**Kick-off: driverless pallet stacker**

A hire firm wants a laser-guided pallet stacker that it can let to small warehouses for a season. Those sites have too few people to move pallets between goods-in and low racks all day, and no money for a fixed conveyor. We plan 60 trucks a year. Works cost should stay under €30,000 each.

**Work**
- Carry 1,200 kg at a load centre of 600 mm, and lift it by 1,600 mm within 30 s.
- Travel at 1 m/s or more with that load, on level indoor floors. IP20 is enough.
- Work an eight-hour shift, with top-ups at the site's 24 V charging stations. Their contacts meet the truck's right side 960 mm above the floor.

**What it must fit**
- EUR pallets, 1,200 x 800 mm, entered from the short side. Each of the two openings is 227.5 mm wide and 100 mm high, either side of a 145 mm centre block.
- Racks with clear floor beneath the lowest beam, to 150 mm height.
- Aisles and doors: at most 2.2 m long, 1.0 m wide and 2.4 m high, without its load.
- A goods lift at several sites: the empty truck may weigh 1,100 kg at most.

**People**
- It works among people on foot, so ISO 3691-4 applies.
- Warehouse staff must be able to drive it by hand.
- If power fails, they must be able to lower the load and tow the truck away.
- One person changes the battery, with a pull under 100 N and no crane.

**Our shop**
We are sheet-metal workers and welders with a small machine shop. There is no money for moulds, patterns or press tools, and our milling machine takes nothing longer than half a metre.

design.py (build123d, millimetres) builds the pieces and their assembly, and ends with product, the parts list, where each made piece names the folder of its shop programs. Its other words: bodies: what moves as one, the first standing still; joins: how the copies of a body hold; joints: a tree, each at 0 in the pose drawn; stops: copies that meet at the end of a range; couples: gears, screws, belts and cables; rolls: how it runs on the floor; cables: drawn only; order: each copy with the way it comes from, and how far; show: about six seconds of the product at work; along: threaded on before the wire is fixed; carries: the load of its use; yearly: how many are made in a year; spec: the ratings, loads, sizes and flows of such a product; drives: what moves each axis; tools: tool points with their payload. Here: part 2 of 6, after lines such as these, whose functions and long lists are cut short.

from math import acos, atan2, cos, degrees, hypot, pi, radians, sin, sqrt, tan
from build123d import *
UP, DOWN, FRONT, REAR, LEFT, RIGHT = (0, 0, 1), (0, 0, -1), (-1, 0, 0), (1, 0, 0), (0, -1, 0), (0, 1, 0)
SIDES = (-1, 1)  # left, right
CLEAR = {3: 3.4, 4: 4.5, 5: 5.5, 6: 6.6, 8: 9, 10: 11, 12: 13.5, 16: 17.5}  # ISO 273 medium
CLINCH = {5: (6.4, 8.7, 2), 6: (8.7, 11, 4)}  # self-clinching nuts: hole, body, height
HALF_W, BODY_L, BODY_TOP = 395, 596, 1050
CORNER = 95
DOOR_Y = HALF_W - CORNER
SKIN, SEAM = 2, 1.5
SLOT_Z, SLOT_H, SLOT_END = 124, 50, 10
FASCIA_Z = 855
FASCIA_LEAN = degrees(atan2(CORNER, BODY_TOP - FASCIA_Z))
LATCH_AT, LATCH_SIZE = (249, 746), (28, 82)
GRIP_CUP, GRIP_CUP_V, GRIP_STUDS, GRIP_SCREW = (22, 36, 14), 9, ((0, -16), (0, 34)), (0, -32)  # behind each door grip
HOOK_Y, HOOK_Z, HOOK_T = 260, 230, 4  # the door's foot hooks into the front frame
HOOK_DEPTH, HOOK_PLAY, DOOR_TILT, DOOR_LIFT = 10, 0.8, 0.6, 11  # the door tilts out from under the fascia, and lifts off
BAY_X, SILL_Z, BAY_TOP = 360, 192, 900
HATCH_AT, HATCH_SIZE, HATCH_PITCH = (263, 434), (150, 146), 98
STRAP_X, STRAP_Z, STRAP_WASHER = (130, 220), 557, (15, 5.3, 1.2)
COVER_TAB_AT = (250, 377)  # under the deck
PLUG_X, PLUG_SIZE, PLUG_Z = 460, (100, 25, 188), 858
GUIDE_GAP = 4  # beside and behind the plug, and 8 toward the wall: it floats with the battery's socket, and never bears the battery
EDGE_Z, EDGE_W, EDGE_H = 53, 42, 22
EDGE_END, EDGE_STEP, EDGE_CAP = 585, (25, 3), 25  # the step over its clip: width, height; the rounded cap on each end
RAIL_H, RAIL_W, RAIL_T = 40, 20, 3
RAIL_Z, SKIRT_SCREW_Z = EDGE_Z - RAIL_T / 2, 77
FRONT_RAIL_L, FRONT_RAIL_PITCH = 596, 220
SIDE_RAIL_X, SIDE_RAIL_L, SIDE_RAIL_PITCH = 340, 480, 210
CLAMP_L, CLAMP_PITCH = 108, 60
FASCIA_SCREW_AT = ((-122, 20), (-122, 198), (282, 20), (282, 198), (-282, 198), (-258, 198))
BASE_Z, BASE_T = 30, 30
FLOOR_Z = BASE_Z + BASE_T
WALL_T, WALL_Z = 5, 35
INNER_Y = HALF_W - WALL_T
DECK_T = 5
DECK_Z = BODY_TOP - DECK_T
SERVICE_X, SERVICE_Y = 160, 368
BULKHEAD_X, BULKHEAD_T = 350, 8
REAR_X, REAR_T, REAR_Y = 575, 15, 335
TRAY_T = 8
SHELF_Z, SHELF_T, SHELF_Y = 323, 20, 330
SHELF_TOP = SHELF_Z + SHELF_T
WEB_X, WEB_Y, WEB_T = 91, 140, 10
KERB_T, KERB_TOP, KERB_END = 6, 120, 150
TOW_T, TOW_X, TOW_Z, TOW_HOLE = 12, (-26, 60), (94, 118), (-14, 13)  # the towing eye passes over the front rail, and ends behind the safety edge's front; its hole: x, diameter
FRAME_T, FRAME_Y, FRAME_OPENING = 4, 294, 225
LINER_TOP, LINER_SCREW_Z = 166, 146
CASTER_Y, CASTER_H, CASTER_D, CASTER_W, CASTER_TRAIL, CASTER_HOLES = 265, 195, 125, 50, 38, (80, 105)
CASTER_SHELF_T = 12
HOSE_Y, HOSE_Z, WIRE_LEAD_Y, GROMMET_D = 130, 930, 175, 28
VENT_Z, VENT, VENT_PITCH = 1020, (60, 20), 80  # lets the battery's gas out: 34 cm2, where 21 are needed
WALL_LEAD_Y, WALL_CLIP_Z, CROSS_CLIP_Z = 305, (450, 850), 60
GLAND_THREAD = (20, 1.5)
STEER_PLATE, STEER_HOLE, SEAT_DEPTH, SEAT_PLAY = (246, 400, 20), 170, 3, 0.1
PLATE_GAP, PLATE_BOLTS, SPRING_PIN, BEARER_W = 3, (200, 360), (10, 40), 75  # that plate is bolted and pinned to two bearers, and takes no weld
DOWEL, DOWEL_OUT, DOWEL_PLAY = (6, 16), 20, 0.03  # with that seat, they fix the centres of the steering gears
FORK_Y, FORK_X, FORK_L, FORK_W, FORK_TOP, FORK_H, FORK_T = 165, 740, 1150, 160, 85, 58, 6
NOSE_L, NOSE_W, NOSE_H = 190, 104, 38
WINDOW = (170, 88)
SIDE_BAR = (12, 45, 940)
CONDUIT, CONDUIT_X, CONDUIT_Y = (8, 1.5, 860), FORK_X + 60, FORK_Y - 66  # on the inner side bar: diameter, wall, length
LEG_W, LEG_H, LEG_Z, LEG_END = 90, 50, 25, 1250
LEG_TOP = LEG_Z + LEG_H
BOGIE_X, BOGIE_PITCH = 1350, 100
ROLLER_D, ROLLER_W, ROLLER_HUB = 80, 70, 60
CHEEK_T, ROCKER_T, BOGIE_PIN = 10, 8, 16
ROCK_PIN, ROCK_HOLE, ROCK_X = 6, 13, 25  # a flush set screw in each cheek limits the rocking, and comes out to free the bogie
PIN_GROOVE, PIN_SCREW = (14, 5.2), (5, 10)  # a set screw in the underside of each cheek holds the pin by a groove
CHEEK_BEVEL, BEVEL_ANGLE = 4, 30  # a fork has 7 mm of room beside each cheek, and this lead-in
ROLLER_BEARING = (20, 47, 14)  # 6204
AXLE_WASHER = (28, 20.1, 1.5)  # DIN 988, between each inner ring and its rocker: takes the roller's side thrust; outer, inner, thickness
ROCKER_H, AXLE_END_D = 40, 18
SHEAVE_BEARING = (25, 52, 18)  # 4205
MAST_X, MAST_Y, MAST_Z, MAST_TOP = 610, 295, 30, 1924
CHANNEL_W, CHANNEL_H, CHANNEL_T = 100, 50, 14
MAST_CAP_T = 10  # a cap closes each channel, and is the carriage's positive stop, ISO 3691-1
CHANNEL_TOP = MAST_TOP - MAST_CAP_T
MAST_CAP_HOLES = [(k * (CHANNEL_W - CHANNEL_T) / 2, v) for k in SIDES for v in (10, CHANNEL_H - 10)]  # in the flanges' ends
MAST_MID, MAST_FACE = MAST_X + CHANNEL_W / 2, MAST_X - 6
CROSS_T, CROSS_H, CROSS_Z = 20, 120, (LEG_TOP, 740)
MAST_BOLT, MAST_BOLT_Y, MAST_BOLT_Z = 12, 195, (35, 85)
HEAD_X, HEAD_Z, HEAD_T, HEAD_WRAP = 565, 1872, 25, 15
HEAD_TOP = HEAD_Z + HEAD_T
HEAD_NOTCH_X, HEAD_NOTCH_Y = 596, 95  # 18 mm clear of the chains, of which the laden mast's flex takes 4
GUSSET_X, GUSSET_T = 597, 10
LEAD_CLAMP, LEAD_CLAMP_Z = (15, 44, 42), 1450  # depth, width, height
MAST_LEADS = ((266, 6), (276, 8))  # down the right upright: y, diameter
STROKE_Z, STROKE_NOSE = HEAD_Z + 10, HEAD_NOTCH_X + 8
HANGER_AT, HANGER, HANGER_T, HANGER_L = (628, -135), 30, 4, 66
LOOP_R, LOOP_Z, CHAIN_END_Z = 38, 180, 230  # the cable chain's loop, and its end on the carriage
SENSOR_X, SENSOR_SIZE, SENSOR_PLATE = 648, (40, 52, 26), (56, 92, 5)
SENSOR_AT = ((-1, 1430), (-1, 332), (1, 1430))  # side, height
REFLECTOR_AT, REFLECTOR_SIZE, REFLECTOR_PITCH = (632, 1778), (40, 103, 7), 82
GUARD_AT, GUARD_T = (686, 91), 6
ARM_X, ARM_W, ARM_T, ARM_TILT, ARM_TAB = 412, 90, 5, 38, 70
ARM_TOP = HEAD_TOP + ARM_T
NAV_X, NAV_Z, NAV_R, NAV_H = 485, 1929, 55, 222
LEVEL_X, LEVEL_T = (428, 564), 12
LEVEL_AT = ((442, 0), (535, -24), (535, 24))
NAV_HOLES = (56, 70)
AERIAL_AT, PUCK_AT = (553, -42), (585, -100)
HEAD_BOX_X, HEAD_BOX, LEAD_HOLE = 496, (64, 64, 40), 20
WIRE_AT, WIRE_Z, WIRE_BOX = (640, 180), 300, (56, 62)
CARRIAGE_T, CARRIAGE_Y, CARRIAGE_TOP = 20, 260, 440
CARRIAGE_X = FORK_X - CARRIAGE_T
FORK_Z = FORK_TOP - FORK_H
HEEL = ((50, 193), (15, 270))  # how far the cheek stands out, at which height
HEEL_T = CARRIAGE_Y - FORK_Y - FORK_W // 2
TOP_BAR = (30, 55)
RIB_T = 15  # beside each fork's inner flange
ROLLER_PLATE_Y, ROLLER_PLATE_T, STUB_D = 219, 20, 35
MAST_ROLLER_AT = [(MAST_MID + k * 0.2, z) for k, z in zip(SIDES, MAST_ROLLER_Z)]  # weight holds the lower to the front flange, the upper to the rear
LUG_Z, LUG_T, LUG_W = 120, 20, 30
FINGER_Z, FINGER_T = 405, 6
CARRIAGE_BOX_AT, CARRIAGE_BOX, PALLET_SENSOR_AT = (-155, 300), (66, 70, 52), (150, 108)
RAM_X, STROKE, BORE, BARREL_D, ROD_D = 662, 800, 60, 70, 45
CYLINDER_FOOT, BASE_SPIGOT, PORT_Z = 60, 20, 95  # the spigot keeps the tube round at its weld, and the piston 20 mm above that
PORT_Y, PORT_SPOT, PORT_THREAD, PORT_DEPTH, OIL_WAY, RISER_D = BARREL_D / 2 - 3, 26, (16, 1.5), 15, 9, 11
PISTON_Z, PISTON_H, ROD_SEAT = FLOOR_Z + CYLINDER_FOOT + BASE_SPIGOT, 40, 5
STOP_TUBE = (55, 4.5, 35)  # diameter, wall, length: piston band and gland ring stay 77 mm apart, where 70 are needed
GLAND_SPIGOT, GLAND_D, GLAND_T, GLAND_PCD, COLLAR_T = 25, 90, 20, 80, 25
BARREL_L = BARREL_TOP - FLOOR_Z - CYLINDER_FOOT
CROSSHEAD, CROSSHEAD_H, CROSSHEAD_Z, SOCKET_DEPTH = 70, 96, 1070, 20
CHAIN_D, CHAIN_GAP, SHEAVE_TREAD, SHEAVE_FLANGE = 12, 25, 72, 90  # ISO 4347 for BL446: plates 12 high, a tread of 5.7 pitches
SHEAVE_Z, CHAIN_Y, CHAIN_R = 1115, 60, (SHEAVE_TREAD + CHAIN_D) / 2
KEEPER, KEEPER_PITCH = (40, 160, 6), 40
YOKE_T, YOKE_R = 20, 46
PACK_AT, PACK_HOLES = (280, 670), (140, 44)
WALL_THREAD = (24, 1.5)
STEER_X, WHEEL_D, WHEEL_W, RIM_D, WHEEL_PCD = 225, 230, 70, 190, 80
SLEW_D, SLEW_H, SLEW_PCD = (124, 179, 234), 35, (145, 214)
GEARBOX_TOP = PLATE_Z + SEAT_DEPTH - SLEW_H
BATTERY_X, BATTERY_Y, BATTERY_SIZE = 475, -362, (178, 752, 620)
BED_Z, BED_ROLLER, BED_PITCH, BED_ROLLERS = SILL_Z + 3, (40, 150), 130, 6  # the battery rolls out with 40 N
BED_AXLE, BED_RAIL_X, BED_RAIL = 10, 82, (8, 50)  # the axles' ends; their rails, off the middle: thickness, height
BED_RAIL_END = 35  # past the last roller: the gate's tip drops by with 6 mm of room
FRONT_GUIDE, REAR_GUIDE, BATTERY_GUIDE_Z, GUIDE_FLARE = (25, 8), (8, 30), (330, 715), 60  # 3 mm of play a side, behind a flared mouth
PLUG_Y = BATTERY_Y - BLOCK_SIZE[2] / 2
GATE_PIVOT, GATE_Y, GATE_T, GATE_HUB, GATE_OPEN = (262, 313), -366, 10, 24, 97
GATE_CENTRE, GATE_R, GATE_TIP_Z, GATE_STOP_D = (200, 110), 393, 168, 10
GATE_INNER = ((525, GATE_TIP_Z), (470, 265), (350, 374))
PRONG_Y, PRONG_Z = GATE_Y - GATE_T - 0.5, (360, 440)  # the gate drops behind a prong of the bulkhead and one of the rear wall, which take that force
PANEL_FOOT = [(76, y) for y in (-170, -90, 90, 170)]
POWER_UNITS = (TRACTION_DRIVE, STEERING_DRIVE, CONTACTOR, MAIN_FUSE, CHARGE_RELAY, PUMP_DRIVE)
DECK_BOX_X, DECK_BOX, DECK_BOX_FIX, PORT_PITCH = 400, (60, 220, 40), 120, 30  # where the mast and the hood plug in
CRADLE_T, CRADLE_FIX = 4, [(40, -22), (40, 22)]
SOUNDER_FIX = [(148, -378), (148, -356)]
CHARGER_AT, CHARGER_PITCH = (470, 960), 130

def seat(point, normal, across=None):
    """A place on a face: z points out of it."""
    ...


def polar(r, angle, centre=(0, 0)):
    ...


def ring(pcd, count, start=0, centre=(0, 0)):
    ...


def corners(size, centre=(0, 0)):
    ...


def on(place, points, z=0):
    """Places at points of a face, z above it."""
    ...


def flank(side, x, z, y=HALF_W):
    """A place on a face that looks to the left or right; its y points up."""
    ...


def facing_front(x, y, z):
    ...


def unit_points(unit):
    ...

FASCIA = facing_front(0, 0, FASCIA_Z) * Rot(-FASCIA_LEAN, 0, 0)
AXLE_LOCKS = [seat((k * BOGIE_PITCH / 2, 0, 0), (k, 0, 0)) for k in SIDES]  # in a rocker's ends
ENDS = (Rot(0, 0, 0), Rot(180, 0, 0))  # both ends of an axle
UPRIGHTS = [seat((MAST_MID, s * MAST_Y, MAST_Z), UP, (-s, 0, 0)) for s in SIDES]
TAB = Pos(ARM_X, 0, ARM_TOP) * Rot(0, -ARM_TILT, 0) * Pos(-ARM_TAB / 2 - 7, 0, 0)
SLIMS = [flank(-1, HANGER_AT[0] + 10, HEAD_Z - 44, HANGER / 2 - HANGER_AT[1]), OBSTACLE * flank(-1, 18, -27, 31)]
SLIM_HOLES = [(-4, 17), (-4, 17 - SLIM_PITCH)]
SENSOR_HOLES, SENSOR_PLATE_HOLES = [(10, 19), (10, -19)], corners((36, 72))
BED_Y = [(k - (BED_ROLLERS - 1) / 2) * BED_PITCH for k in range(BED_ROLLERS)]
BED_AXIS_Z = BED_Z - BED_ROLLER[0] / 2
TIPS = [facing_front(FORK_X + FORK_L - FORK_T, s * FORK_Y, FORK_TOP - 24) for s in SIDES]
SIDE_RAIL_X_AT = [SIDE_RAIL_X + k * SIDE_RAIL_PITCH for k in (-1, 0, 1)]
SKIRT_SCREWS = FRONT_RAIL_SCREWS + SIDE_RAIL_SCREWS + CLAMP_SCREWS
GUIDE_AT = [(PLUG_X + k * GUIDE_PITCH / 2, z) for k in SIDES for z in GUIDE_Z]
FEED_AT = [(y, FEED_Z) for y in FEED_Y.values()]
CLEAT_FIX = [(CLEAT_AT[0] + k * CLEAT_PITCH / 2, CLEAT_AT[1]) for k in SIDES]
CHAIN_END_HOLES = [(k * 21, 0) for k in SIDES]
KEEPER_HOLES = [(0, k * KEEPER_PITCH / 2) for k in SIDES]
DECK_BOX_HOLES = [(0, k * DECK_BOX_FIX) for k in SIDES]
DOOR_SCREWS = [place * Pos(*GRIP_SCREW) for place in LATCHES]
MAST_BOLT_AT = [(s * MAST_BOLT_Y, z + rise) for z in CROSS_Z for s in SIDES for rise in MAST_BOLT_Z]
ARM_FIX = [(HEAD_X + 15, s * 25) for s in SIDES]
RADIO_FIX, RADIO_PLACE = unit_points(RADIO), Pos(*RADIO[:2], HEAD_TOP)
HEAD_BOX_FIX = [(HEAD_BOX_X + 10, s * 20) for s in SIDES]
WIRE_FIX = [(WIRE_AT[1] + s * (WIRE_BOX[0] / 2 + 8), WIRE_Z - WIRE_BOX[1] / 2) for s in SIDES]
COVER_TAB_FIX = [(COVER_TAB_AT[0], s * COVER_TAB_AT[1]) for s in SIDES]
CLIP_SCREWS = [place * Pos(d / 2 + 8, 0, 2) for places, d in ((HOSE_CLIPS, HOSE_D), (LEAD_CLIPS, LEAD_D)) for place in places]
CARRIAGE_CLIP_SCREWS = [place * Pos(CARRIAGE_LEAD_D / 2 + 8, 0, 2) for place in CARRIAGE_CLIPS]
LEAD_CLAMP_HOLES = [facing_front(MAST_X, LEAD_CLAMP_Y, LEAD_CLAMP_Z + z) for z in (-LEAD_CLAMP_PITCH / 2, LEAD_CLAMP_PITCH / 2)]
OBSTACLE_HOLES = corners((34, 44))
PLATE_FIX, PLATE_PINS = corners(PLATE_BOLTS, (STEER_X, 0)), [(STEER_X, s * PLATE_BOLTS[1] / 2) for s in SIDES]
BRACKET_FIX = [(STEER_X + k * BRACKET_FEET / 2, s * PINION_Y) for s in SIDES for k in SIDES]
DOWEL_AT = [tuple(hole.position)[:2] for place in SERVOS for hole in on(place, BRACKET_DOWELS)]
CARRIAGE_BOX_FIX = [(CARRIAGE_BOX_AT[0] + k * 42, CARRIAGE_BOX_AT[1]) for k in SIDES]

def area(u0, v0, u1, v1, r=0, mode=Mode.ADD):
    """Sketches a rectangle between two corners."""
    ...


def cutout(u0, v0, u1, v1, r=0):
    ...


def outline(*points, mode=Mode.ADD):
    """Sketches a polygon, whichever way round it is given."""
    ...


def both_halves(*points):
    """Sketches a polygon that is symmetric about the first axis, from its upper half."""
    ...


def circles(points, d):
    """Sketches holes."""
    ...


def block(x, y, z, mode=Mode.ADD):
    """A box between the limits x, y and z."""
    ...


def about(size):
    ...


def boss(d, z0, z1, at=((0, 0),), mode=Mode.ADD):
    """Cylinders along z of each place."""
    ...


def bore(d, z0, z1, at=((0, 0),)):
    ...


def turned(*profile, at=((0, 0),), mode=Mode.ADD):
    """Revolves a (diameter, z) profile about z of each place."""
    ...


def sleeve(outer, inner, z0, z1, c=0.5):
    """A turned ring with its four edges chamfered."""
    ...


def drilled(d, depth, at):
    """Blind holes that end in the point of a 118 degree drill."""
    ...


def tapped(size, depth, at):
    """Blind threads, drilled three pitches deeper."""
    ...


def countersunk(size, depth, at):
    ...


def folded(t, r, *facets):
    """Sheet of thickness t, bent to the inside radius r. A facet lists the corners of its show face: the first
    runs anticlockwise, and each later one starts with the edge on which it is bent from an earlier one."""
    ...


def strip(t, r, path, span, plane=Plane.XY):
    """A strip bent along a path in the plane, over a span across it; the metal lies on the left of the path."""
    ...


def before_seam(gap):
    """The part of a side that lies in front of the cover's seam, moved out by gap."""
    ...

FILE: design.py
def make_strap_packer():
    with BuildPart() as part:
        with BuildSketch():
            RectangleRounded(24, 22, 3)
            circles([(0, 0)], CLEAR[5])
        extrude(amount=WALL_T - SKIN)
    return part.part


def make_cover_tab():
    """Holds the top of a corner cover under the deck."""
    with BuildPart() as part:
        with BuildSketch():
            area(-12, -12, 12, HALF_W - SKIN - COVER_TAB_AT[1])
            circles([(0, 0)], 5)
        extrude(amount=-WALL_T)
    return part.part


def make_slot_liner():
    """Floor and back of the scanner's slot."""
    back, z = WEB_X - SKIN, KERB_TOP + SKIN
    y0, y1 = DOOR_Y - 1, DOOR_Y + back - 4
    with BuildPart() as part:
        folded(SKIN, SKIN, [(SKIN + 1, y0, z), (SKIN + 1, -y0, z), (back - 6, 6 - y1, z), (back, 6 - y1, z), (back, y1 - 6, z), (back - 6, y1 - 6, z)],
               [(back, 6 - y1, z), (back, y1 - 6, z), (back, y1 - 6, LINER_TOP), (back, 6 - y1, LINER_TOP)])
        bore(CLEAR[5], 0, -SKIN, [facing_front(back, s * (WEB_Y + WEB_T / 2), LINER_SCREW_Z) for s in SIDES])
    return part.part


# ---------------------------------------------------------------- skirt

def skirt_rail(length, holes):
    """Angle 40 x 20 x 3, its corner on the x axis; the safety edge clips over its flange."""
    with BuildPart() as part:
        with BuildSketch(Plane.YZ):
            outline((0, 0), (RAIL_W, 0), (RAIL_W, RAIL_T), (RAIL_T, RAIL_T), (RAIL_T, RAIL_H), (0, RAIL_H))
        extrude(amount=length / 2, both=True)
        bore(CLEAR[6], 0, -RAIL_T, [seat((x, RAIL_T, SKIRT_SCREW_Z - RAIL_Z), RIGHT) for x in holes])
    return part.part


def make_front_rail():
    return skirt_rail(FRONT_RAIL_L, [k * FRONT_RAIL_PITCH for k in (-1, 0, 1)])


def make_side_rail():
    return skirt_rail(SIDE_RAIL_L, [k * SIDE_RAIL_PITCH for k in (-1, 0, 1)])


def make_corner_clamp():
    return skirt_rail(CLAMP_L, about(CLAMP_PITCH))


MITRE = 22.5
EDGE_LENGTHS = {"front": 2 * DOOR_Y, "corner": CORNER * sqrt(2), "side": EDGE_END - CORNER}
EDGE_CHAMBER, STRIP_SIZE = (12, 14), (8, 14)
STRIP_OUT = EDGE_W - 6 - EDGE_CHAMBER[0] / 2
END_PLUG_L = 18


def edge_section():
    high, (step_w, step_h) = EDGE_H / 2, EDGE_STEP
    both_halves((RAIL_T, high + step_h), (step_w, high + step_h), (step_w, high), (EDGE_W - 6, high), (EDGE_W, high - 5))


def rubber_edge(length, mitres):
    """A length of the bought safety edge, along x: a steel-cored clip that grips the rail, and a chamber for the contact strip."""
    reach = [EDGE_W * tan(radians(m)) for m in mitres]
    jaw = RAIL_T / 2 - 0.15
    with BuildPart() as part:
        with BuildSketch(Plane.YZ):
            edge_section()
            cutout(0, -jaw, RAIL_W + 0.5, jaw)
            with Locations((STRIP_OUT, 0)):
                Rectangle(*EDGE_CHAMBER, mode=Mode.SUBTRACT)
        extrude(amount=length, both=True)
        with BuildSketch():
            outline((-length / 2, 0), (length / 2, 0), (length / 2 + reach[1], EDGE_W), (-length / 2 - reach[0], EDGE_W))
        extrude(amount=EDGE_H, both=True, mode=Mode.INTERSECT)
    return part.part


def make_front_edge():
    return rubber_edge(EDGE_LENGTHS["front"], (MITRE, MITRE))


def make_corner_edge():
    return rubber_edge(EDGE_LENGTHS["corner"], (MITRE, MITRE))


def make_side_edge():
    return rubber_edge(EDGE_LENGTHS["side"], (MITRE, 0))


def make_contact_strip():
    """Closes when the edge is pressed anywhere along it."""
    def course(out):
        shift = out * tan(radians(MITRE))
        half = [(EDGE_END - END_PLUG_L, HALF_W + out), (CORNER - shift, HALF_W + out), (-out, DOOR_Y + shift)]
        return half + [(x, -y) for x, y in half[::-1]]

    w, h = STRIP_SIZE
    with BuildPart() as part:
        with BuildSketch():
            outline(*course(STRIP_OUT + w / 2), *course(STRIP_OUT - w / 2)[::-1])
        extrude(amount=h / 2, both=True)
    return part.part


# ---------------------------------------------------------------- chassis

def make_base_plate():
    slot, tongue = LEG_W / 2 + 0.5, RAM_X + 43
    rear, leg_x = REAR_X + REAR_T, BULKHEAD_X + BULKHEAD_T
    with BuildPart() as part:
        with BuildSketch():
            both_halves((SKIN + 1, DOOR_Y - 2), (CORNER, INNER_Y), (rear, INNER_Y), (rear, FORK_Y + slot), (leg_x, FORK_Y + slot), (leg_x, FORK_Y - slot), (tongue - 50, FORK_Y - slot), (tongue, 50))
            with Locations((STEER_X - 10, 0)):  # steered across, the wheel comes off its hub and drops out here
                SlotCenterToCenter(20, 2 * (WEB_Y - 2), mode=Mode.SUBTRACT)
            circles([(STEER_X, s * CASTER_Y) for s in SIDES], 216)
        extrude(amount=BASE_T)
        countersunk(10, BASE_T, [seat((RAM_X, 0, 0), DOWN)])
    return part.part


def side_wall(side):
    with BuildPart() as part:
        with BuildSketch(Plane.XZ):
            area(CORNER, WALL_Z, BODY_L, BODY_TOP)
            add(before_seam(SEAM / 2), mode=Mode.SUBTRACT)
            with Locations(HATCH_AT):
                RectangleRounded(*HATCH_SIZE, 10, mode=Mode.SUBTRACT)
            circles([(x, SKIRT_SCREW_Z) for x in SIDE_RAIL_X_AT[1:]], 5)
            circles([(STRAP_X[1], STRAP_Z)], CLEAR[5])
            if side < 0:
                cutout(BAY_X, SILL_Z, BODY_L + 10, BAY_TOP, 3)
                circles(GUIDE_AT, CLEAR[6])
                circles([GATE_PIVOT], CLEAR[8])
            else:  # the charging contacts
                circles([(CHARGER_AT[0] + k * CHARGER_PITCH / 2, CHARGER_AT[1]) for k in SIDES], 5)
                circles([CHARGER_AT], 40)
        extrude(amount=WALL_T / 2, both=True)
    return part.part


def make_left_wall():
    return side_wall(-1)


def make_right_wall():
    return side_wall(1)


def make_bulkhead():
    with BuildPart() as part:
        with BuildSketch(Plane.YZ):
            area(-INNER_Y, FLOOR_Z, INNER_Y, DECK_Z)
            cutout(-105, FLOOR_Z - 20, 105, GEARBOX_TOP + 10, 15)  # the turret swings through here
            cutout(-INNER_Y - 10, PRONG_Z[1], BATTERY_Y + 2, 690, 5)  # and the battery gate here
            outline((PRONG_Y, PRONG_Z[0]), (BATTERY_Y + 2, PRONG_Z[0]), (BATTERY_Y + 2, PRONG_Z[1] + 5), (PRONG_Y - 5, PRONG_Z[1] + 5), (PRONG_Y - 5, PRONG_Z[1]), (PRONG_Y, PRONG_Z[1] - 12), mode=Mode.SUBTRACT)
            circles(FEED_AT, GLAND_THREAD[0])
            circles([(HOSE_Y, HOSE_Z)], GROMMET_D)
            circles(CLEAT_FIX, 5)
            circles([p for unit in POWER_UNITS for p in unit_points(unit)], 6)
            circles(corners(PACK_HOLES, PACK_AT), 8)
        extrude(amount=BULKHEAD_T)
    return part.part


def make_rear_wall():
    with BuildPart() as part:
        with BuildSketch(Plane.YZ):
            area(-INNER_Y, FLOOR_Z, INNER_Y, DECK_Z)
            cutout(-INNER_Y, SILL_Z - TRAY_T, -REAR_Y, BAY_TOP)
            sill = SILL_Z - TRAY_T  # the gate's tip drops in here
            outline((PRONG_Y, GATE_TIP_Z), (GATE_Y + 4, GATE_TIP_Z), (GATE_Y + 4, sill), (PRONG_Y - 3, sill), (PRONG_Y, sill - 6), mode=Mode.SUBTRACT)
            with Locations(*[(k * VENT_PITCH, VENT_Z) for k in (-1, 0, 1)]):
                SlotOverall(*VENT, mode=Mode.SUBTRACT)
            for s in SIDES:
                cutout(s * FORK_Y - LEG_W / 2 - 0.5, FLOOR_Z, s * FORK_Y + LEG_W / 2 + 0.5, LEG_TOP)
            circles(MAST_BOLT_AT, MAST_BOLT)
            circles([(HOSE_Y, HOSE_Z)], WALL_THREAD[0])
            circles(WIRE_FIX + [(p.position.Y, p.position.Z) for p in CLIP_SCREWS if p.position.X < MAST_X], 5)
        extrude(amount=REAR_T)
    return part.part


def make_battery_tray():
    """The rollers drop in through its windows."""
    with BuildPart() as part:
        with BuildSketch():
            area(BULKHEAD_X + BULKHEAD_T, -INNER_Y, REAR_X, INNER_Y)
            area(REAR_X, -INNER_Y, BODY_L, -REAR_Y - 1)
            cutout(GATE_INNER[0][0] - 25, -INNER_Y, BODY_L, GATE_Y + 4)
            with Locations(*[(BATTERY_X, y) for y in BED_Y]):
                RectangleRounded(2 * BED_RAIL_X + BED_RAIL[0] + 4, BED_ROLLER[0] + 4, 4, mode=Mode.SUBTRACT)
        extrude(amount=-TRAY_T)
    return part.part


def make_bed_rail():
    """Hangs under the tray, with a slot for each roller's axle."""
    top, end = SILL_Z - TRAY_T, BED_Y[-1] + BED_RAIL_END
    slot = BED_AXLE + 0.4
    with BuildPart() as part:
        with BuildSketch(Plane.YZ):
            area(-end, top - BED_RAIL[1], end, top)
            with Locations(*[(y, BED_AXIS_Z - BED_AXLE / 2 + 20) for y in BED_Y]):
                SlotOverall(40, slot, rotation=90, mode=Mode.SUBTRACT)
        extrude(amount=BED_RAIL[0] / 2, both=True)
    return part.part


def battery_guide(section, start, side):
    """Flat bar along y, on a wall that lies to that side of it; its outer end is mitred as a lead-in."""
    w, h = section
    with BuildPart() as part:
        with BuildSketch():
            outline((side * w / 2, start), (side * w / 2, INNER_Y - 10), (-side * w / 2, INNER_Y - 10), (-side * w / 2, start + w * tan(radians(GUIDE_FLARE))))
        extrude(amount=h / 2, both=True)
    return part.part


def make_front_guide():
    return battery_guide(FRONT_GUIDE, BATTERY_Y + 4, -1)


def make_rear_guide():
    return battery_guide(REAR_GUIDE, -REAR_Y, 1)


def make_deck():
    with BuildPart() as part:
        with BuildSketch():
            area(CORNER + 4, -INNER_Y, BODY_L, INNER_Y)
            cutout(SERVICE_X, -SERVICE_Y, BULKHEAD_X, SERVICE_Y, 5)
            cutout(PLUG_X - PLUG_SIZE[0] / 2 - GUIDE_GAP, -INNER_Y, PLUG_X + PLUG_SIZE[0] / 2 + GUIDE_GAP, PLUG_Y + PLUG_SIZE[1] / 2 + GUIDE_GAP)
            circles(SOUNDER_FIX + COVER_TAB_FIX, CLEAR[5])
            circles([(DECK_BOX_X + x, y) for x, y in DECK_BOX_HOLES], 5)
        extrude(amount=DECK_T)
    return part.part


def make_drive_shelf():
    front, y, (length, w, _) = SKIN + FRAME_T, FRAME_Y - 4, STEER_PLATE
    with BuildPart() as part:
        with BuildSketch():
            both_halves((front, y), (30, y), (30 + SHELF_Y - y, SHELF_Y), (BULKHEAD_X, SHELF_Y))
            cutout(STEER_X - length / 2 - PLATE_GAP, -w / 2 - PLATE_GAP, BULKHEAD_X + 20, w / 2 + PLATE_GAP, 3)
            circles(PANEL_FOOT, 6)
            circles(CRADLE_FIX, CLEAR[6])
            circles([(36, 120)], 30)
        extrude(amount=SHELF_T)
    return part.part


def make_steering_plate():
    """Bolted in when the chassis is welded and coated, so it stays as it is machined; the slewing ring's seat and the gear brackets' dowel holes are cut in one set-up."""
    pilot = SLEW_D[2] + SEAT_PLAY
    with BuildPart() as part:
        with BuildSketch():
            with Locations((STEER_X, 0)):
                RectangleRounded(*STEER_PLATE[:2], 6)
            circles([(STEER_X, 0)], STEER_HOLE)
            circles(ring(SLEW_PCD[1], 8, 22.5, (STEER_X, 0)), CLEAR[10])
            circles(BRACKET_FIX, 8)
            circles(DOWEL_AT, DOWEL[0])
            circles(PLATE_FIX, CLEAR[12])
            circles(PLATE_PINS, SPRING_PIN[0])
        extrude(amount=STEER_PLATE[2])
        turned((0, 0), (pilot + 1, 0), (pilot, 0.5), (pilot, SEAT_DEPTH), (0, SEAT_DEPTH), at=[(STEER_X, 0)], mode=Mode.SUBTRACT)
    return part.part


def make_plate_bearer():
    """Carries one end of the steering plate, outside a web; its holes are drilled and tapped after welding."""
    y = WEB_Y + WEB_T
    with BuildPart() as part:
        block((WEB_X, BULKHEAD_X), (y, y + BEARER_W), about(SHELF_T))
        bore(12, *about(SHELF_T), [p for p in PLATE_FIX if p[1] > 0])
        bore(SPRING_PIN[0], *about(SHELF_T), PLATE_PINS[1:])
    return part.part


def make_shelf_web():
    with BuildPart() as part:
        with BuildSketch(Plane.XZ):
            area(WEB_X, FLOOR_Z, BULKHEAD_X, SHELF_Z)
            cutout(WEB_X + 50, CASTER_H + 35, BULKHEAD_X - 50, SHELF_Z - 35, 25)
        extrude(amount=WEB_T / 2, both=True)
        tapped(5, 12, [facing_front(WEB_X, 0, LINER_SCREW_Z)])
    return part.part


def make_caster_shelf():
    with BuildPart() as part:
        with BuildSketch():
            area(-70, WEB_Y + WEB_T - CASTER_Y, BULKHEAD_X - STEER_X, INNER_Y - CASTER_Y)
            circles(corners(CASTER_HOLES), 10)
        extrude(amount=CASTER_SHELF_T / 2, both=True)
    return part.part


def make_kerb():
    """Backs the valance and the corner covers, and takes the skirt's screws."""
    shift = SKIN * tan(radians(MITRE))
    half = [(SKIN, DOOR_Y - shift), (CORNER + shift, HALF_W - SKIN), (KERB_END, HALF_W - SKIN)]
    with BuildPart() as part:
        strip(KERB_T, 8, half[::-1] + [(x, -y) for x, y in half], (FLOOR_Z, KERB_TOP))
        bore(6, 0, -14, SKIRT_SCREWS)
        block((0, SKIN + KERB_T + 1), about(TOW_T + 2), (TOW_Z[0] - 1, KERB_TOP + 1), Mode.SUBTRACT)  # for the towing eye
    return part.part


def make_towing_eye():
    """Stands on the base plate, clear of the skirt's middle screw, and takes a 1 t shackle."""
    (nose, tail), (low, high), foot = TOW_X, TOW_Z, SKIN + KERB_T + 4
    with BuildPart() as part:
        with BuildSketch(Plane.XZ) as plate:
            outline((nose, low), (foot, low), (foot, FLOOR_Z), (tail, FLOOR_Z), (tail, high), (nose, high))
            fillet(plate.vertices().group_by(Axis.X)[0], 8)
            circles([(TOW_HOLE[0], sum(TOW_Z) / 2)], TOW_HOLE[1])
        extrude(amount=TOW_T / 2, both=True)
    return part.part


def make_front_frame():
    """Carries door and fascia."""
    def sloped(y, s):
        return (FASCIA * Pos(-y, s, -SKIN)).position

    knee = SKIN * tan(radians(FASCIA_LEAN / 2))
    top = (DECK_Z - FASCIA_Z + SKIN * sin(radians(FASCIA_LEAN))) / cos(radians(FASCIA_LEAN))
    wide, z0, z1 = HALF_W - 25, SLOT_Z + SLOT_H + 4, sloped(0, knee).Z
    half = [(FRAME_Y, knee), (FRAME_Y, 15), (wide, top - 14), (wide, top)]
    with BuildPart() as part:
        folded(FRAME_T, FRAME_T, [(SKIN, FRAME_Y, z0), (SKIN, -FRAME_Y, z0), (SKIN, -FRAME_Y, z1), (SKIN, FRAME_Y, z1)],
               [sloped(FRAME_Y, knee)] + [sloped(-y, s) for y, s in half] + [sloped(y, s) for y, s in half[:0:-1]],
               [sloped(wide, top), sloped(-wide, top), (CORNER + 40, -wide, DECK_Z), (CORNER + 40, wide, DECK_Z)])
        with BuildSketch(Plane.YZ):
            area(-FRAME_OPENING, z0 - 20, FRAME_OPENING, SHELF_Z + 2, 15)
            area(-FRAME_OPENING, SHELF_TOP + 8, FRAME_OPENING, FASCIA_Z - 20, 15)
            for s in SIDES:
                area(s * HOOK_Y - 8, HOOK_Z, s * HOOK_Y + 8, HOOK_Z + 34, 2)
                area(s * LATCH_AT[0] - 14, LATCH_AT[1] + GRIP_STUDS[0][1] - 6, s * LATCH_AT[0] + 14, LATCH_AT[1] + GRIP_STUDS[1][1] + DOOR_LIFT + 9, 4)
        extrude(amount=2 * FRAME_T, mode=Mode.SUBTRACT)
        with BuildSketch(Plane(FASCIA)):
            area(-285, 32, 285, 186, 12)
        extrude(amount=-2 * FRAME_T, mode=Mode.SUBTRACT)
        bore(4, 0, -2 * FRAME_T, on(FASCIA, FASCIA_SCREW_AT))
        bore(CLINCH[6][0], 0, -2 * FRAME_T, DOOR_SCREWS)
    return part.part


# ---------------------------------------------------------------- legs and load rollers

def make_leg():
    with BuildPart() as part:
        block((0, LEG_END - BULKHEAD_X - BULKHEAD_T), about(LEG_W), about(LEG_H))
    return part.part


CHEEK_X, CHEEK_Y = (LEG_END - BOGIE_X - 110, BOGIE_PITCH / 2 + 25), (LEG_Z - ROLLER_D / 2 - 3, LEG_TOP - ROLLER_D / 2 - 2)


def cheek_blank():
    """Drawn about the bogie's pin."""
    with BuildPart(mode=Mode.PRIVATE) as part:
        with BuildSketch() as plate:
            area(CHEEK_X[0], CHEEK_Y[0], CHEEK_X[1], CHEEK_Y[1])
            fillet(plate.vertices().group_by(Axis.X)[-1], 12)
        extrude(amount=CHEEK_T / 2, both=True)
    return part.part


def make_leg_cheek():
    """The outer bevel of its top leads the fork down; the inner one takes the weld to the leg."""
    (tail, nose), (low, high) = CHEEK_X, CHEEK_Y
    with BuildPart() as part:
        add(cheek_blank())
        with BuildSketch(Plane.YZ.offset(tail)):
            for z in about(CHEEK_T):
                outline((high, z), (high - CHEEK_BEVEL / tan(radians(BEVEL_ANGLE)), z), (high, z * (1 - 2 * CHEEK_BEVEL / CHEEK_T)))
        extrude(amount=nose - tail, mode=Mode.SUBTRACT)
        bore(BOGIE_PIN, *about(CHEEK_T))
        bore(ROCK_PIN, *about(CHEEK_T), [(ROCK_X, 0)])
        bore(PIN_SCREW[0], 0, -low, [seat((0, 0, 0), LEFT)])
    return part.part


def make_rocker():
    with BuildPart() as part:
        with BuildSketch():
            SlotCenterToCenter(BOGIE_PITCH, ROCKER_H)
            circles([(k * BOGIE_PITCH / 2, 0) for k in SIDES], AXLE_END_D)
            circles([(0, 0)], BOGIE_PIN)
            circles([(ROCK_X, 0)], ROCK_HOLE)
        extrude(amount=ROCKER_T / 2, both=True)
        bore(4, 0, ROCKER_H / 2, AXLE_LOCKS)
    return part.part


ROCKER_IN = ROLLER_W / 2 + AXLE_WASHER[2]
BEARING_Z = ROLLER_W / 2 - ROLLER_BEARING[2]


def make_roller_axle():
    """Seats k5 for two 6204 bearings; its ends slip into the rockers, and set screws lock them."""
    seat_d, end_d, end = ROLLER_BEARING[0] + 0.01, AXLE_END_D - 0.04, ROCKER_IN + ROCKER_T - 0.5
    half = [(25, BEARING_Z), (seat_d, BEARING_Z), (seat_d, ROCKER_IN - 0.3), (seat_d - 0.6, ROCKER_IN), (end_d, ROCKER_IN), (end_d, end - 0.8), (end_d - 1.6, end), (0, end)]
    with BuildPart() as part:
        turned(*[(d, -z) for d, z in half[::-1]], *half)
    return part.part


def make_roller_hub():
    """The core of a bought roller; seats N7, for outer rings that turn."""
    seat_d, end = ROLLER_BEARING[1] - 0.02, ROLLER_W / 2
    half = [(ROLLER_HUB, end - 0.8), (ROLLER_HUB - 1.6, end), (seat_d + 1.6, end), (seat_d, end - 0.8), (seat_d, BEARING_Z), (seat_d - 6, BEARING_Z)]
    with BuildPart() as part:
        turned(*half, *[(d, -z) for d, z in half[::-1]])
    return part.part


def tyre(outer, inner, width, edge):
    with BuildPart() as part:
        turned((inner, -width / 2), (outer - 2 * edge, -width / 2), (outer, edge - width / 2), (outer, width / 2 - edge), (outer - 2 * edge, width / 2), (inner, width / 2))
    return part.part


def make_roller_tyre():
    return tyre(ROLLER_D, ROLLER_HUB, ROLLER_W, 2)


CHEEK_Z, CHEEK_FACE = (LEG_W + CHEEK_T) / 2, LEG_W / 2 + CHEEK_T


def make_bogie_pin():
    """Its ends lie within the cheeks, so that a fork finds nothing to land on."""
    d, end, root = BOGIE_PIN - 0.05, CHEEK_FACE - 0.3, PIN_GROOVE[0]
    z0, z1 = [CHEEK_Z + z for z in about(PIN_GROOVE[1])]
    half = [(d, z0), (root, z0), (root, z1), (d, z1), (d, end - 0.5), (d - 1, end), (0, end)]
    with BuildPart() as part:
        turned(*[(d, -z) for d, z in half[::-1]], *half)
    return part.part


# ---------------------------------------------------------------- mast

def upright(side):
    """Mast channel with its web on the x axis and its foot at z = 0."""
    def outer(x, z):
        return UPRIGHTS[side > 0].inverse() * flank(side, x, z, MAST_Y)

    length = CHANNEL_TOP - MAST_Z
    with BuildPart() as part:
        with BuildSketch():
            area(-CHANNEL_W / 2, 0, CHANNEL_W / 2, CHANNEL_H)
            cutout(CHANNEL_T - CHANNEL_W / 2, CHANNEL_T, CHANNEL_W / 2 - CHANNEL_T, CHANNEL_H)
        extrude(amount=length)
        tapped(6, 12, on(Pos(0, 0, length), MAST_CAP_HOLES))
        tapped(5, 8.5, [p for s, z in SENSOR_AT if s == side for p in on(outer(SENSOR_X, z), SENSOR_PLATE_HOLES)])
        if side < 0:
            bore(4, 0, -CHANNEL_T, on(outer(*REFLECTOR_AT), [(0, k * REFLECTOR_PITCH / 2) for k in SIDES]))
            bore(8, 0, -CHANNEL_T, [outer(*GUARD_AT)])
        else:
            tapped(4, 8, [UPRIGHTS[1].inverse() * place for place in LEAD_CLAMP_HOLES])
    return part.part


def make_left_upright():
    return upright(-1)


def make_right_upright():
    return upright(1)


def make_mast_cap():
    """Screwed on when the carriage is in. It ties the flanges, and stops the upper roller against the relief valve's full force."""
    with BuildPart() as part:
        with BuildSketch():
            area(-CHANNEL_W / 2, 0, CHANNEL_W / 2, CHANNEL_H, 2)
            circles(MAST_CAP_HOLES, CLEAR[6])
        extrude(amount=MAST_CAP_T)
    return part.part


def make_crossmember():
    """The notches clear the chain anchors."""
    with BuildPart() as part:
        with BuildSketch(Plane.YZ):
            area(10 - MAST_Y, 0, MAST_Y - 10, CROSS_H)
            circles([(s * MAST_BOLT_Y, z) for s in SIDES for z in MAST_BOLT_Z], CLEAR[MAST_BOLT])
            circles([(p.position.Y, CROSS_CLIP_Z) for p in (CLIP_SCREWS[0], CLIP_SCREWS[-1])], 5)
            for s in SIDES:
                cutout(s * CHAIN_Y - 20, -20, s * CHAIN_Y + 20, 24, 10)
        extrude(amount=-CROSS_T)
    return part.part


def make_yoke():
    """Anchors the chains and steadies the cylinder."""
    with BuildPart() as part:
        with BuildSketch():
            both_halves((MAST_X - CROSS_T - RAM_X, CHAIN_Y + 40), (MAST_X + 15 - RAM_X, CHAIN_Y + 40), (0, YOKE_R))
            Circle(YOKE_R)
            circles([(0, 0)], BARREL_D + 1)
            circles([(-CHAIN_R, s * CHAIN_Y) for s in SIDES], CLEAR[12])
        extrude(amount=YOKE_T)
    return part.part


def make_mast_head():
    x, y = HANGER_AT
    with BuildPart() as part:
        with BuildSketch() as plate:
            both_halves((HEAD_X, MAST_Y + HEAD_WRAP), (MAST_X + 80, MAST_Y + HEAD_WRAP), (MAST_X + 80, MAST_Y), (MAST_X, MAST_Y))
            chamfer(plate.vertices().group_by(Axis.X)[0], 12)
            cutout(HEAD_NOTCH_X, -HEAD_NOTCH_Y, MAST_X + 20, HEAD_NOTCH_Y, 12)
            area(MAST_X - 10, y - 22, x + 22, y + 22, 5)
            circles([HANGER_AT], 16)
            circles(ARM_FIX, 8)
            circles([PUCK_AT], 6)
            circles(RADIO_FIX, 5)
        extrude(amount=HEAD_T)
        bore(12.5, 0, HEAD_X - HEAD_NOTCH_X, [facing_front(HEAD_X, 0, STROKE_Z - HEAD_Z)])  # stroke sensor
    return part.part


def make_head_gusset():
    height = MAST_TOP - HEAD_TOP
    with BuildPart() as part:
        with BuildSketch(Plane.YZ):
            outline((0, 0), (0, height), (-22, height), (-82, 2), (-82, 0))
            circles([(-24, height / 2 - 1)], 10)
        extrude(amount=GUSSET_T / 2, both=True)
    return part.part

def make_lead_clamp():
    """Holds the head's two leads on the right upright."""
    depth, w, h = LEAD_CLAMP
    with BuildPart() as part:
        with BuildSketch(Plane.YZ):
            area(MAST_Y - w, -h / 2, MAST_Y, h / 2, 2)
        extrude(amount=-depth)
        with BuildSketch():
            for y, d in MAST_LEADS:
                with Locations((0, y)):
                    SlotCenterToCenter(2 * (MAST_X - MAST_FACE), d)
        extrude(amount=h / 2, both=True, mode=Mode.SUBTRACT)
        bore(CLEAR[4], 0, depth, [Pos(-MAST_X, 0, -LEAD_CLAMP_Z) * place for place in LEAD_CLAMP_HOLES])
    return part.part


CHAIN_PIN_Z = 12 - HANGER_L


def make_chain_hanger():
    with BuildPart() as part:
        with BuildSketch():
            Rectangle(HANGER, HANGER)
            Rectangle(HANGER - 2 * HANGER_T, HANGER - 2 * HANGER_T, mode=Mode.SUBTRACT)
        extrude(amount=-HANGER_L)
        bore(CLEAR[4], 0, -HANGER_T, [seat((k * HANGER / 2, 0, CHAIN_PIN_Z), (k, 0, 0)) for k in SIDES])
        bore(4, 0, -HANGER_T, on(Pos(*HANGER_AT, HEAD_Z).inverse() * SLIMS[0], SLIM_HOLES))
    return part.part


def make_sensor_plate():
    with BuildPart() as part:
        with BuildSketch():
            RectangleRounded(*SENSOR_PLATE[:2], 8)
            circles(SENSOR_HOLES, 4)
            circles(SENSOR_PLATE_HOLES, CLEAR[5])
        extrude(amount=SENSOR_PLATE[2])
    return part.part


def make_foot_guard():
    """Guards the foot of the upright on the battery side."""
    with BuildPart() as part:
        with BuildSketch() as plate:
            outline((-11, -50), (11, -50), (11, -2), (24, 18), (24, 46), (-11, 6))
            fillet(plate.vertices(), 3)
            circles([(0, 0)], CLEAR[8])
        extrude(amount=GUARD_T)
    return part.part


def make_scanner_arm():
    y, end, lip = ARM_W / 2, HEAD_NOTCH_X - 1, HEAD_Z - ARM_TOP - 2
    tip = polar(ARM_TAB + 4, 180 + ARM_TILT, (ARM_X, 0))
    x0, x1, neck = ARM_X + 25, HEAD_X - 3, 34
    with BuildPart() as part:
        folded(ARM_T, 1.5 * ARM_T, [(ARM_X, neck, 0), (ARM_X, -neck, 0), (x0, -y, 0), (end, -y, 0), (end, y, 0), (x0, y, 0)],
               [(ARM_X, neck, 0), (ARM_X, -neck, 0), (tip[0], -neck, tip[1]), (tip[0], neck, tip[1])],
               *[[(x0, s * y, 0), (x1, s * y, 0), (x1, s * y, lip), (x0, s * y, lip)] for s in SIDES])
        bore(CLEAR[8], 0, -ARM_T, ARM_FIX)
        bore(CLEAR[6], 0, -ARM_T, LEVEL_AT)
        bore(CLEAR[5], 0, -ARM_T, HEAD_BOX_FIX)
        bore(LEAD_HOLE, 0, -ARM_T, [(NAV_X, 0)])
        bore(CLEAR[5], 0, -ARM_T, on(Pos(0, 0, -ARM_TOP) * TAB, OBSTACLE_HOLES))
    return part.part


def make_levelling_plate():
    with BuildPart() as part:
        with BuildSketch():
            area(LEVEL_X[0], -NAV_R, LEVEL_X[1], NAV_R, 8)
            circles(LEVEL_AT + (AERIAL_AT,), 6)
            circles(corners(NAV_HOLES, (NAV_X, 0)), CLEAR[6])
            circles([(NAV_X, 0)], LEAD_HOLE)
        extrude(amount=-LEVEL_T)
    return part.part


def make_levelling_post():
    """Shims on it set the scan plane level; they are left out."""
    with BuildPart() as part:
        sleeve(15, CLEAR[6], 0, NAV_Z - LEVEL_T - ARM_TOP)
    return part.part


# ---------------------------------------------------------------- carriage and forks

def make_fork():
    """Folded channel with a tapered nose; its heel is at x = 0, its top at z = 0."""
    knee, w, tip = FORK_L - NOSE_L, FORK_W / 2, NOSE_W / 2

    def nose(f, s, z=0):
        return knee + f * NOSE_L, s * (w + f * (tip - w)), z

    lean = 0.01  # the slit between two flanges, as a share of the nose
    with BuildPart() as part:
        folded(FORK_T, 1.5 * FORK_T, [(0, -w, 0), nose(0, -1), nose(1, -1), nose(1, 1), nose(0, 1), (0, w, 0)],
               *[[(0, s * w, 0), (knee - 1, s * w, 0), (knee - 1, s * w, -FORK_H), (0, s * w, -FORK_H)] for s in SIDES],
               *[[nose(lean, s), nose(1, s), nose(1, s, -NOSE_H), nose(lean, s, -FORK_H)] for s in SIDES],
               [nose(1, -1), nose(1, 1), nose(1, 1, -NOSE_H), nose(1, -1, -NOSE_H)])
        with BuildSketch():
            with Locations((BOGIE_X - FORK_X, 0)):
                RectangleRounded(*WINDOW, 6)
        extrude(amount=-FORK_T, mode=Mode.SUBTRACT)
        bore(12, 0, -FORK_T, [Pos(-FORK_X, FORK_Y, -FORK_TOP) * TIPS[0]])  # tip sensor
    return part.part


def make_side_bar():
    with BuildPart() as part:
        block((0, SIDE_BAR[2]), about(SIDE_BAR[0]), about(SIDE_BAR[1]))
    return part.part


def make_lead_conduit():
    """Keeps a tip sensor's lead clear of leg and rollers."""
    d, wall, length = CONDUIT
    with BuildPart() as part:
        boss(d, 0, length)
        bore(d - 2 * wall, 0, length)
    return part.part


def make_carriage_rib():
    with BuildPart() as part:
        block((0, HEEL[0][0]), about(RIB_T), (0, CARRIAGE_TOP - TOP_BAR[1] - LEG_Z))
    return part.part


def make_carriage_plate():
    gap = FORK_W / 2 - FORK_T - SIDE_BAR[0]
    with BuildPart() as part:
        with BuildSketch(Plane.YZ):
            area(-CARRIAGE_Y, FORK_Z - 2, CARRIAGE_Y, CARRIAGE_TOP)
            for s in SIDES:
                cutout(s * FORK_Y - gap, 0, s * FORK_Y + gap, LEG_TOP)  # rests on the legs
            cutout(-58, LUG_Z + 90, 58, CARRIAGE_TOP - 75, 25)
            circles(CARRIAGE_BOX_FIX + [(HANGER_AT[1] + u, CHAIN_END_Z) for u, _ in CHAIN_END_HOLES], 5)
            circles([(place.position.Y, place.position.Z) for place in CARRIAGE_CLIP_SCREWS], 5)
            circles([PALLET_SENSOR_AT], 12)
        extrude(amount=CARRIAGE_T)
    return part.part


def make_heel_cheek():
    top = CARRIAGE_TOP - TOP_BAR[1]
    with BuildPart() as part:
        with BuildSketch(Plane.XZ):
            outline((0, FORK_Z - 2), (HEEL[0][0], FORK_Z - 2), *HEEL, (HEEL[1][0], top), (0, top))
        extrude(amount=HEEL_T / 2, both=True)
    return part.part


def make_top_bar():
    with BuildPart() as part:
        block(about(TOP_BAR[0]), about(2 * CARRIAGE_Y), about(TOP_BAR[1]))
    return part.part


def make_roller_plate():
    with BuildPart() as part:
        with BuildSketch(Plane.XZ) as plate:
            area(MAST_X + 8, FORK_Z - 2, CARRIAGE_X, CARRIAGE_TOP)
            fillet(plate.vertices().group_by(Axis.X)[0], 35)
            circles(MAST_ROLLER_AT, STUB_D + 0.4)
        extrude(amount=ROLLER_PLATE_T / 2, both=True)
    return part.part


def make_chain_lug():
    """Its round nose passes yoke, collar and gland with 12 mm or more, where the welds' scatter takes 6."""
    eye = (RAM_X + CHAIN_R, 0)
    with BuildPart() as part:
        with BuildSketch():
            area(eye[0], -LUG_W / 2, CARRIAGE_X, LUG_W / 2)
            with Locations(eye):
                Circle(LUG_W / 2)
            circles([eye], CLEAR[12])
        extrude(amount=LUG_T)
    return part.part


def make_wire_finger():
    """Draws the height encoder's wire."""
    with BuildPart() as part:
        with BuildSketch() as plate:
            area(-12, -12, CARRIAGE_X - WIRE_AT[0], 12)
            fillet(plate.vertices().group_by(Axis.X)[0], 8)
            circles([(0, 0)], 3)
        extrude(amount=FINGER_T)
    return part.part


# ---------------------------------------------------------------- lift cylinder

SPIGOT_D, PISTON_D, PISTON_RECESS = BORE - 0.3, BORE - 0.6, 19
SEAL_Z, SEAL_GROOVE = 26, (50, 8)  # ISO 5597
BAND_Z, BAND_GROOVE = 11, (57, 9.7)  # ISO 10766; only the band touches the bore, and it runs in oil
RING_Z, RING_GROOVE = -12, (48, 15)  # only the ring touches the rod
WIPER_Z, WIPER_GROOVE, WIPER_LIP = 13, (53, 5), 50.5  # ISO 6195 type A
BREATHER, GLAND_HOLES = flank(1, 0, 6, GLAND_D / 2), ring(GLAND_PCD, 8, 22.5)


def make_cylinder_base():
    """Its port is M16 x 1.5 in a spot face, ISO 9974."""
    top = PISTON_Z - FLOOR_Z
    with BuildPart() as part:
        turned((0, 0), (BARREL_D - 2, 0), (BARREL_D, 1), (BARREL_D, CYLINDER_FOOT - 3), (BARREL_D - 6, CYLINDER_FOOT), (SPIGOT_D, CYLINDER_FOOT), (SPIGOT_D, top - 1), (SPIGOT_D - 2, top), (0, top))
        tapped(10, 18, [seat((0, 0, 0), DOWN)])
        drilled(RISER_D, FLOOR_Z + top - PORT_Z + 2, [Pos(0, 0, top)])
        port = flank(1, 0, PORT_Z - FLOOR_Z, PORT_Y)
        bore(PORT_SPOT, 0, 3, [port])
        bore(PORT_THREAD[0], 0, -PORT_DEPTH, [port])
        drilled(PORT_THREAD[0] - PORT_THREAD[1], PORT_DEPTH + 3 * PORT_THREAD[1], [port])
        drilled(OIL_WAY, PORT_Y, [port])
    return part.part


FACING_STOCK = 0.4  # on barrel and collar, until they are welded
GLAND_SEAT, SEAT_L = BORE + 0.4, COLLAR_T + 20  # it reaches 20 mm past the collar's weld, and ends 13 mm over the piston's highest place
BARREL_MOUTH = [(BORE, BARREL_L - SEAT_L - 2), (GLAND_SEAT, BARREL_L - SEAT_L), (GLAND_SEAT, BARREL_L - 2), (BORE + 1, BARREL_L)]


def make_cylinder_barrel():
    """Honed tube 70 x 5, H8. The gland's seat, the seal's lead-ins and the end face are ground when base and collar are welded on; no hole breaks its bore."""
    with BuildPart() as part:
        boss(BARREL_D, 0, BARREL_L)
        turned((0, 0), (BORE, 0), *BARREL_MOUTH, (0, BARREL_L), mode=Mode.SUBTRACT)
    return part.part


def make_barrel_collar():
    """Tapped after welding, and faced with the barrel."""
    with BuildPart() as part:
        sleeve(GLAND_D, BARREL_D + 0.3, -COLLAR_T, 0)
        tapped(5, 12, GLAND_HOLES)
    return part.part


def make_rod_gland():
    """Its spigot, f7, centres it in the barrel; the air over the piston leaves along the rod, through the breather."""
    rod, spigot = ROD_D + 0.6, GLAND_SEAT - 0.05
    with BuildPart() as part:
        turned((rod + 2, -GLAND_SPIGOT), (spigot - 2, -GLAND_SPIGOT), (spigot, 1 - GLAND_SPIGOT), (spigot, 0), (GLAND_D, 0), (GLAND_D, GLAND_T - 0.5), (GLAND_D - 1, GLAND_T),
               (WIPER_LIP, GLAND_T), (WIPER_LIP, WIPER_Z - 0.5), (rod, WIPER_Z - 0.5), (rod, 1 - GLAND_SPIGOT))
        bore(RING_GROOVE[0], *[RING_Z + z for z in about(RING_GROOVE[1])])
        bore(WIPER_GROOVE[0], WIPER_Z, WIPER_Z + WIPER_GROOVE[1])
        bore(CLEAR[5], 0, GLAND_T, GLAND_HOLES)
        bore(5, 0, -8, [BREATHER])
        bore(4.2, 0, -GLAND_D / 2, [BREATHER])
    return part.part


def make_stop_tube():
    d, wall, length = STOP_TUBE
    with BuildPart() as part:
        boss(d, 0, length)
        bore(d - 2 * wall, 0, length)
    return part.part


def make_piston():
    with BuildPart() as part:
        sleeve(PISTON_D, 17, 0, PISTON_H, 1)
        bore(52, 0, 1.5)  # the oil gets under it while it stands on the base
        bore(26, 0, PISTON_RECESS)
        turned((0, PISTON_H), (ROD_D + 1.1, PISTON_H), (ROD_D + 0.1, PISTON_H - 0.5), (ROD_D + 0.1, PISTON_H - ROD_SEAT), (0, PISTON_H - ROD_SEAT), mode=Mode.SUBTRACT)
        for z, (root, width) in ((SEAL_Z, SEAL_GROOVE), (BAND_Z, BAND_GROOVE)):
            turned((root, z - width / 2), (BORE, z - width / 2), (BORE, z + width / 2), (root, z + width / 2), mode=Mode.SUBTRACT)
    return part.part


ROD_Z = PISTON_Z + PISTON_H - ROD_SEAT
ROD_L = CROSSHEAD_Z + SOCKET_DEPTH - ROD_Z
ROD_LEAD_IN = (ROD_D - 1, 2)


def make_piston_rod():
    """Hard-chromed bar, 45 f7, with a ground lead-in for guide ring and wiper."""
    with BuildPart() as part:
        turned((0, 0), (ROD_D, 0), (ROD_D, ROD_L - ROD_LEAD_IN[1]), (ROD_LEAD_IN[0], ROD_L), (0, ROD_L))
        tapped(16, 28, [seat((0, 0, 0), DOWN)])
    return part.part


def make_crosshead():
    with BuildPart() as part:
        block(about(CROSSHEAD), about(CROSSHEAD), (0, CROSSHEAD_H))
        turned((0, 0), (ROD_D + 2.1, 0), (ROD_D + 0.1, 1), (ROD_D + 0.1, SOCKET_DEPTH), (0, SOCKET_DEPTH), mode=Mode.SUBTRACT)
        bore(SHEAVE_BEARING[0], *about(CROSSHEAD), [flank(1, 0, SHEAVE_Z - CROSSHEAD_Z, 0)])
        bore(8, 0, -CROSSHEAD / 2, [seat((CROSSHEAD / 2, 0, SOCKET_DEPTH / 2), REAR)])
        tapped(6, 12, on(Pos(0, 0, CROSSHEAD_H), KEEPER_HOLES))
    return part.part


def make_chain_keeper():
    """Stands 3 mm over the chains, so that a slack one stays between its flanges."""
    with BuildPart() as part:
        with BuildSketch():
            RectangleRounded(*KEEPER[:2], 5)
            circles(KEEPER_HOLES, CLEAR[6])
        extrude(amount=KEEPER[2])
    return part.part


AXLE_END = CHAIN_Y + SHEAVE_BEARING[2] - 0.3


def make_sheave_axle():
    """g6 for the standing inner rings of four 4205 bearings."""
    d = SHEAVE_BEARING[0] - 0.01
    with BuildPart() as part:
        turned((0, -AXLE_END), (d - 2, -AXLE_END), (d, 1 - AXLE_END), (d, AXLE_END - 1), (d - 2, AXLE_END), (0, AXLE_END))
        tapped(8, 18, [end * Pos(0, 0, AXLE_END) for end in ENDS])
    return part.part


def make_sheave():
    """For a BL446 leaf chain; the bore, N7 for outer rings that turn, has a lip and a DIN 472 groove."""
    _, outer, w = SHEAVE_BEARING
    seat_d, flange, tread, gap, z0, z1 = outer - 0.02, SHEAVE_FLANGE, SHEAVE_TREAD, CHAIN_GAP / 2, -w - 3, w + 5
    with BuildPart() as part:
        turned((outer - 6, z0), (flange - 2, z0), (flange, z0 + 1), (flange, -gap), (tread, -gap), (tread, gap), (flange, gap), (flange, z1 - 1), (flange - 2, z1),
               (outer + 2, z1), (seat_d, z1 - 1), (seat_d, w + 2.15), (outer + 3, w + 2.15), (outer + 3, w), (seat_d, w), (seat_d, -w), (outer - 6, -w))
    return part.part


def make_sheave_spacer():
    with BuildPart() as part:
        sleeve(32, SHEAVE_BEARING[0] + 0.2, 0, CHAIN_Y - SHEAVE_BEARING[2] - CROSSHEAD / 2)
    return part.part


def make_axle_cap():
    with BuildPart() as part:
        sleeve(32, CLEAR[8], 0, 5)
    return part.part
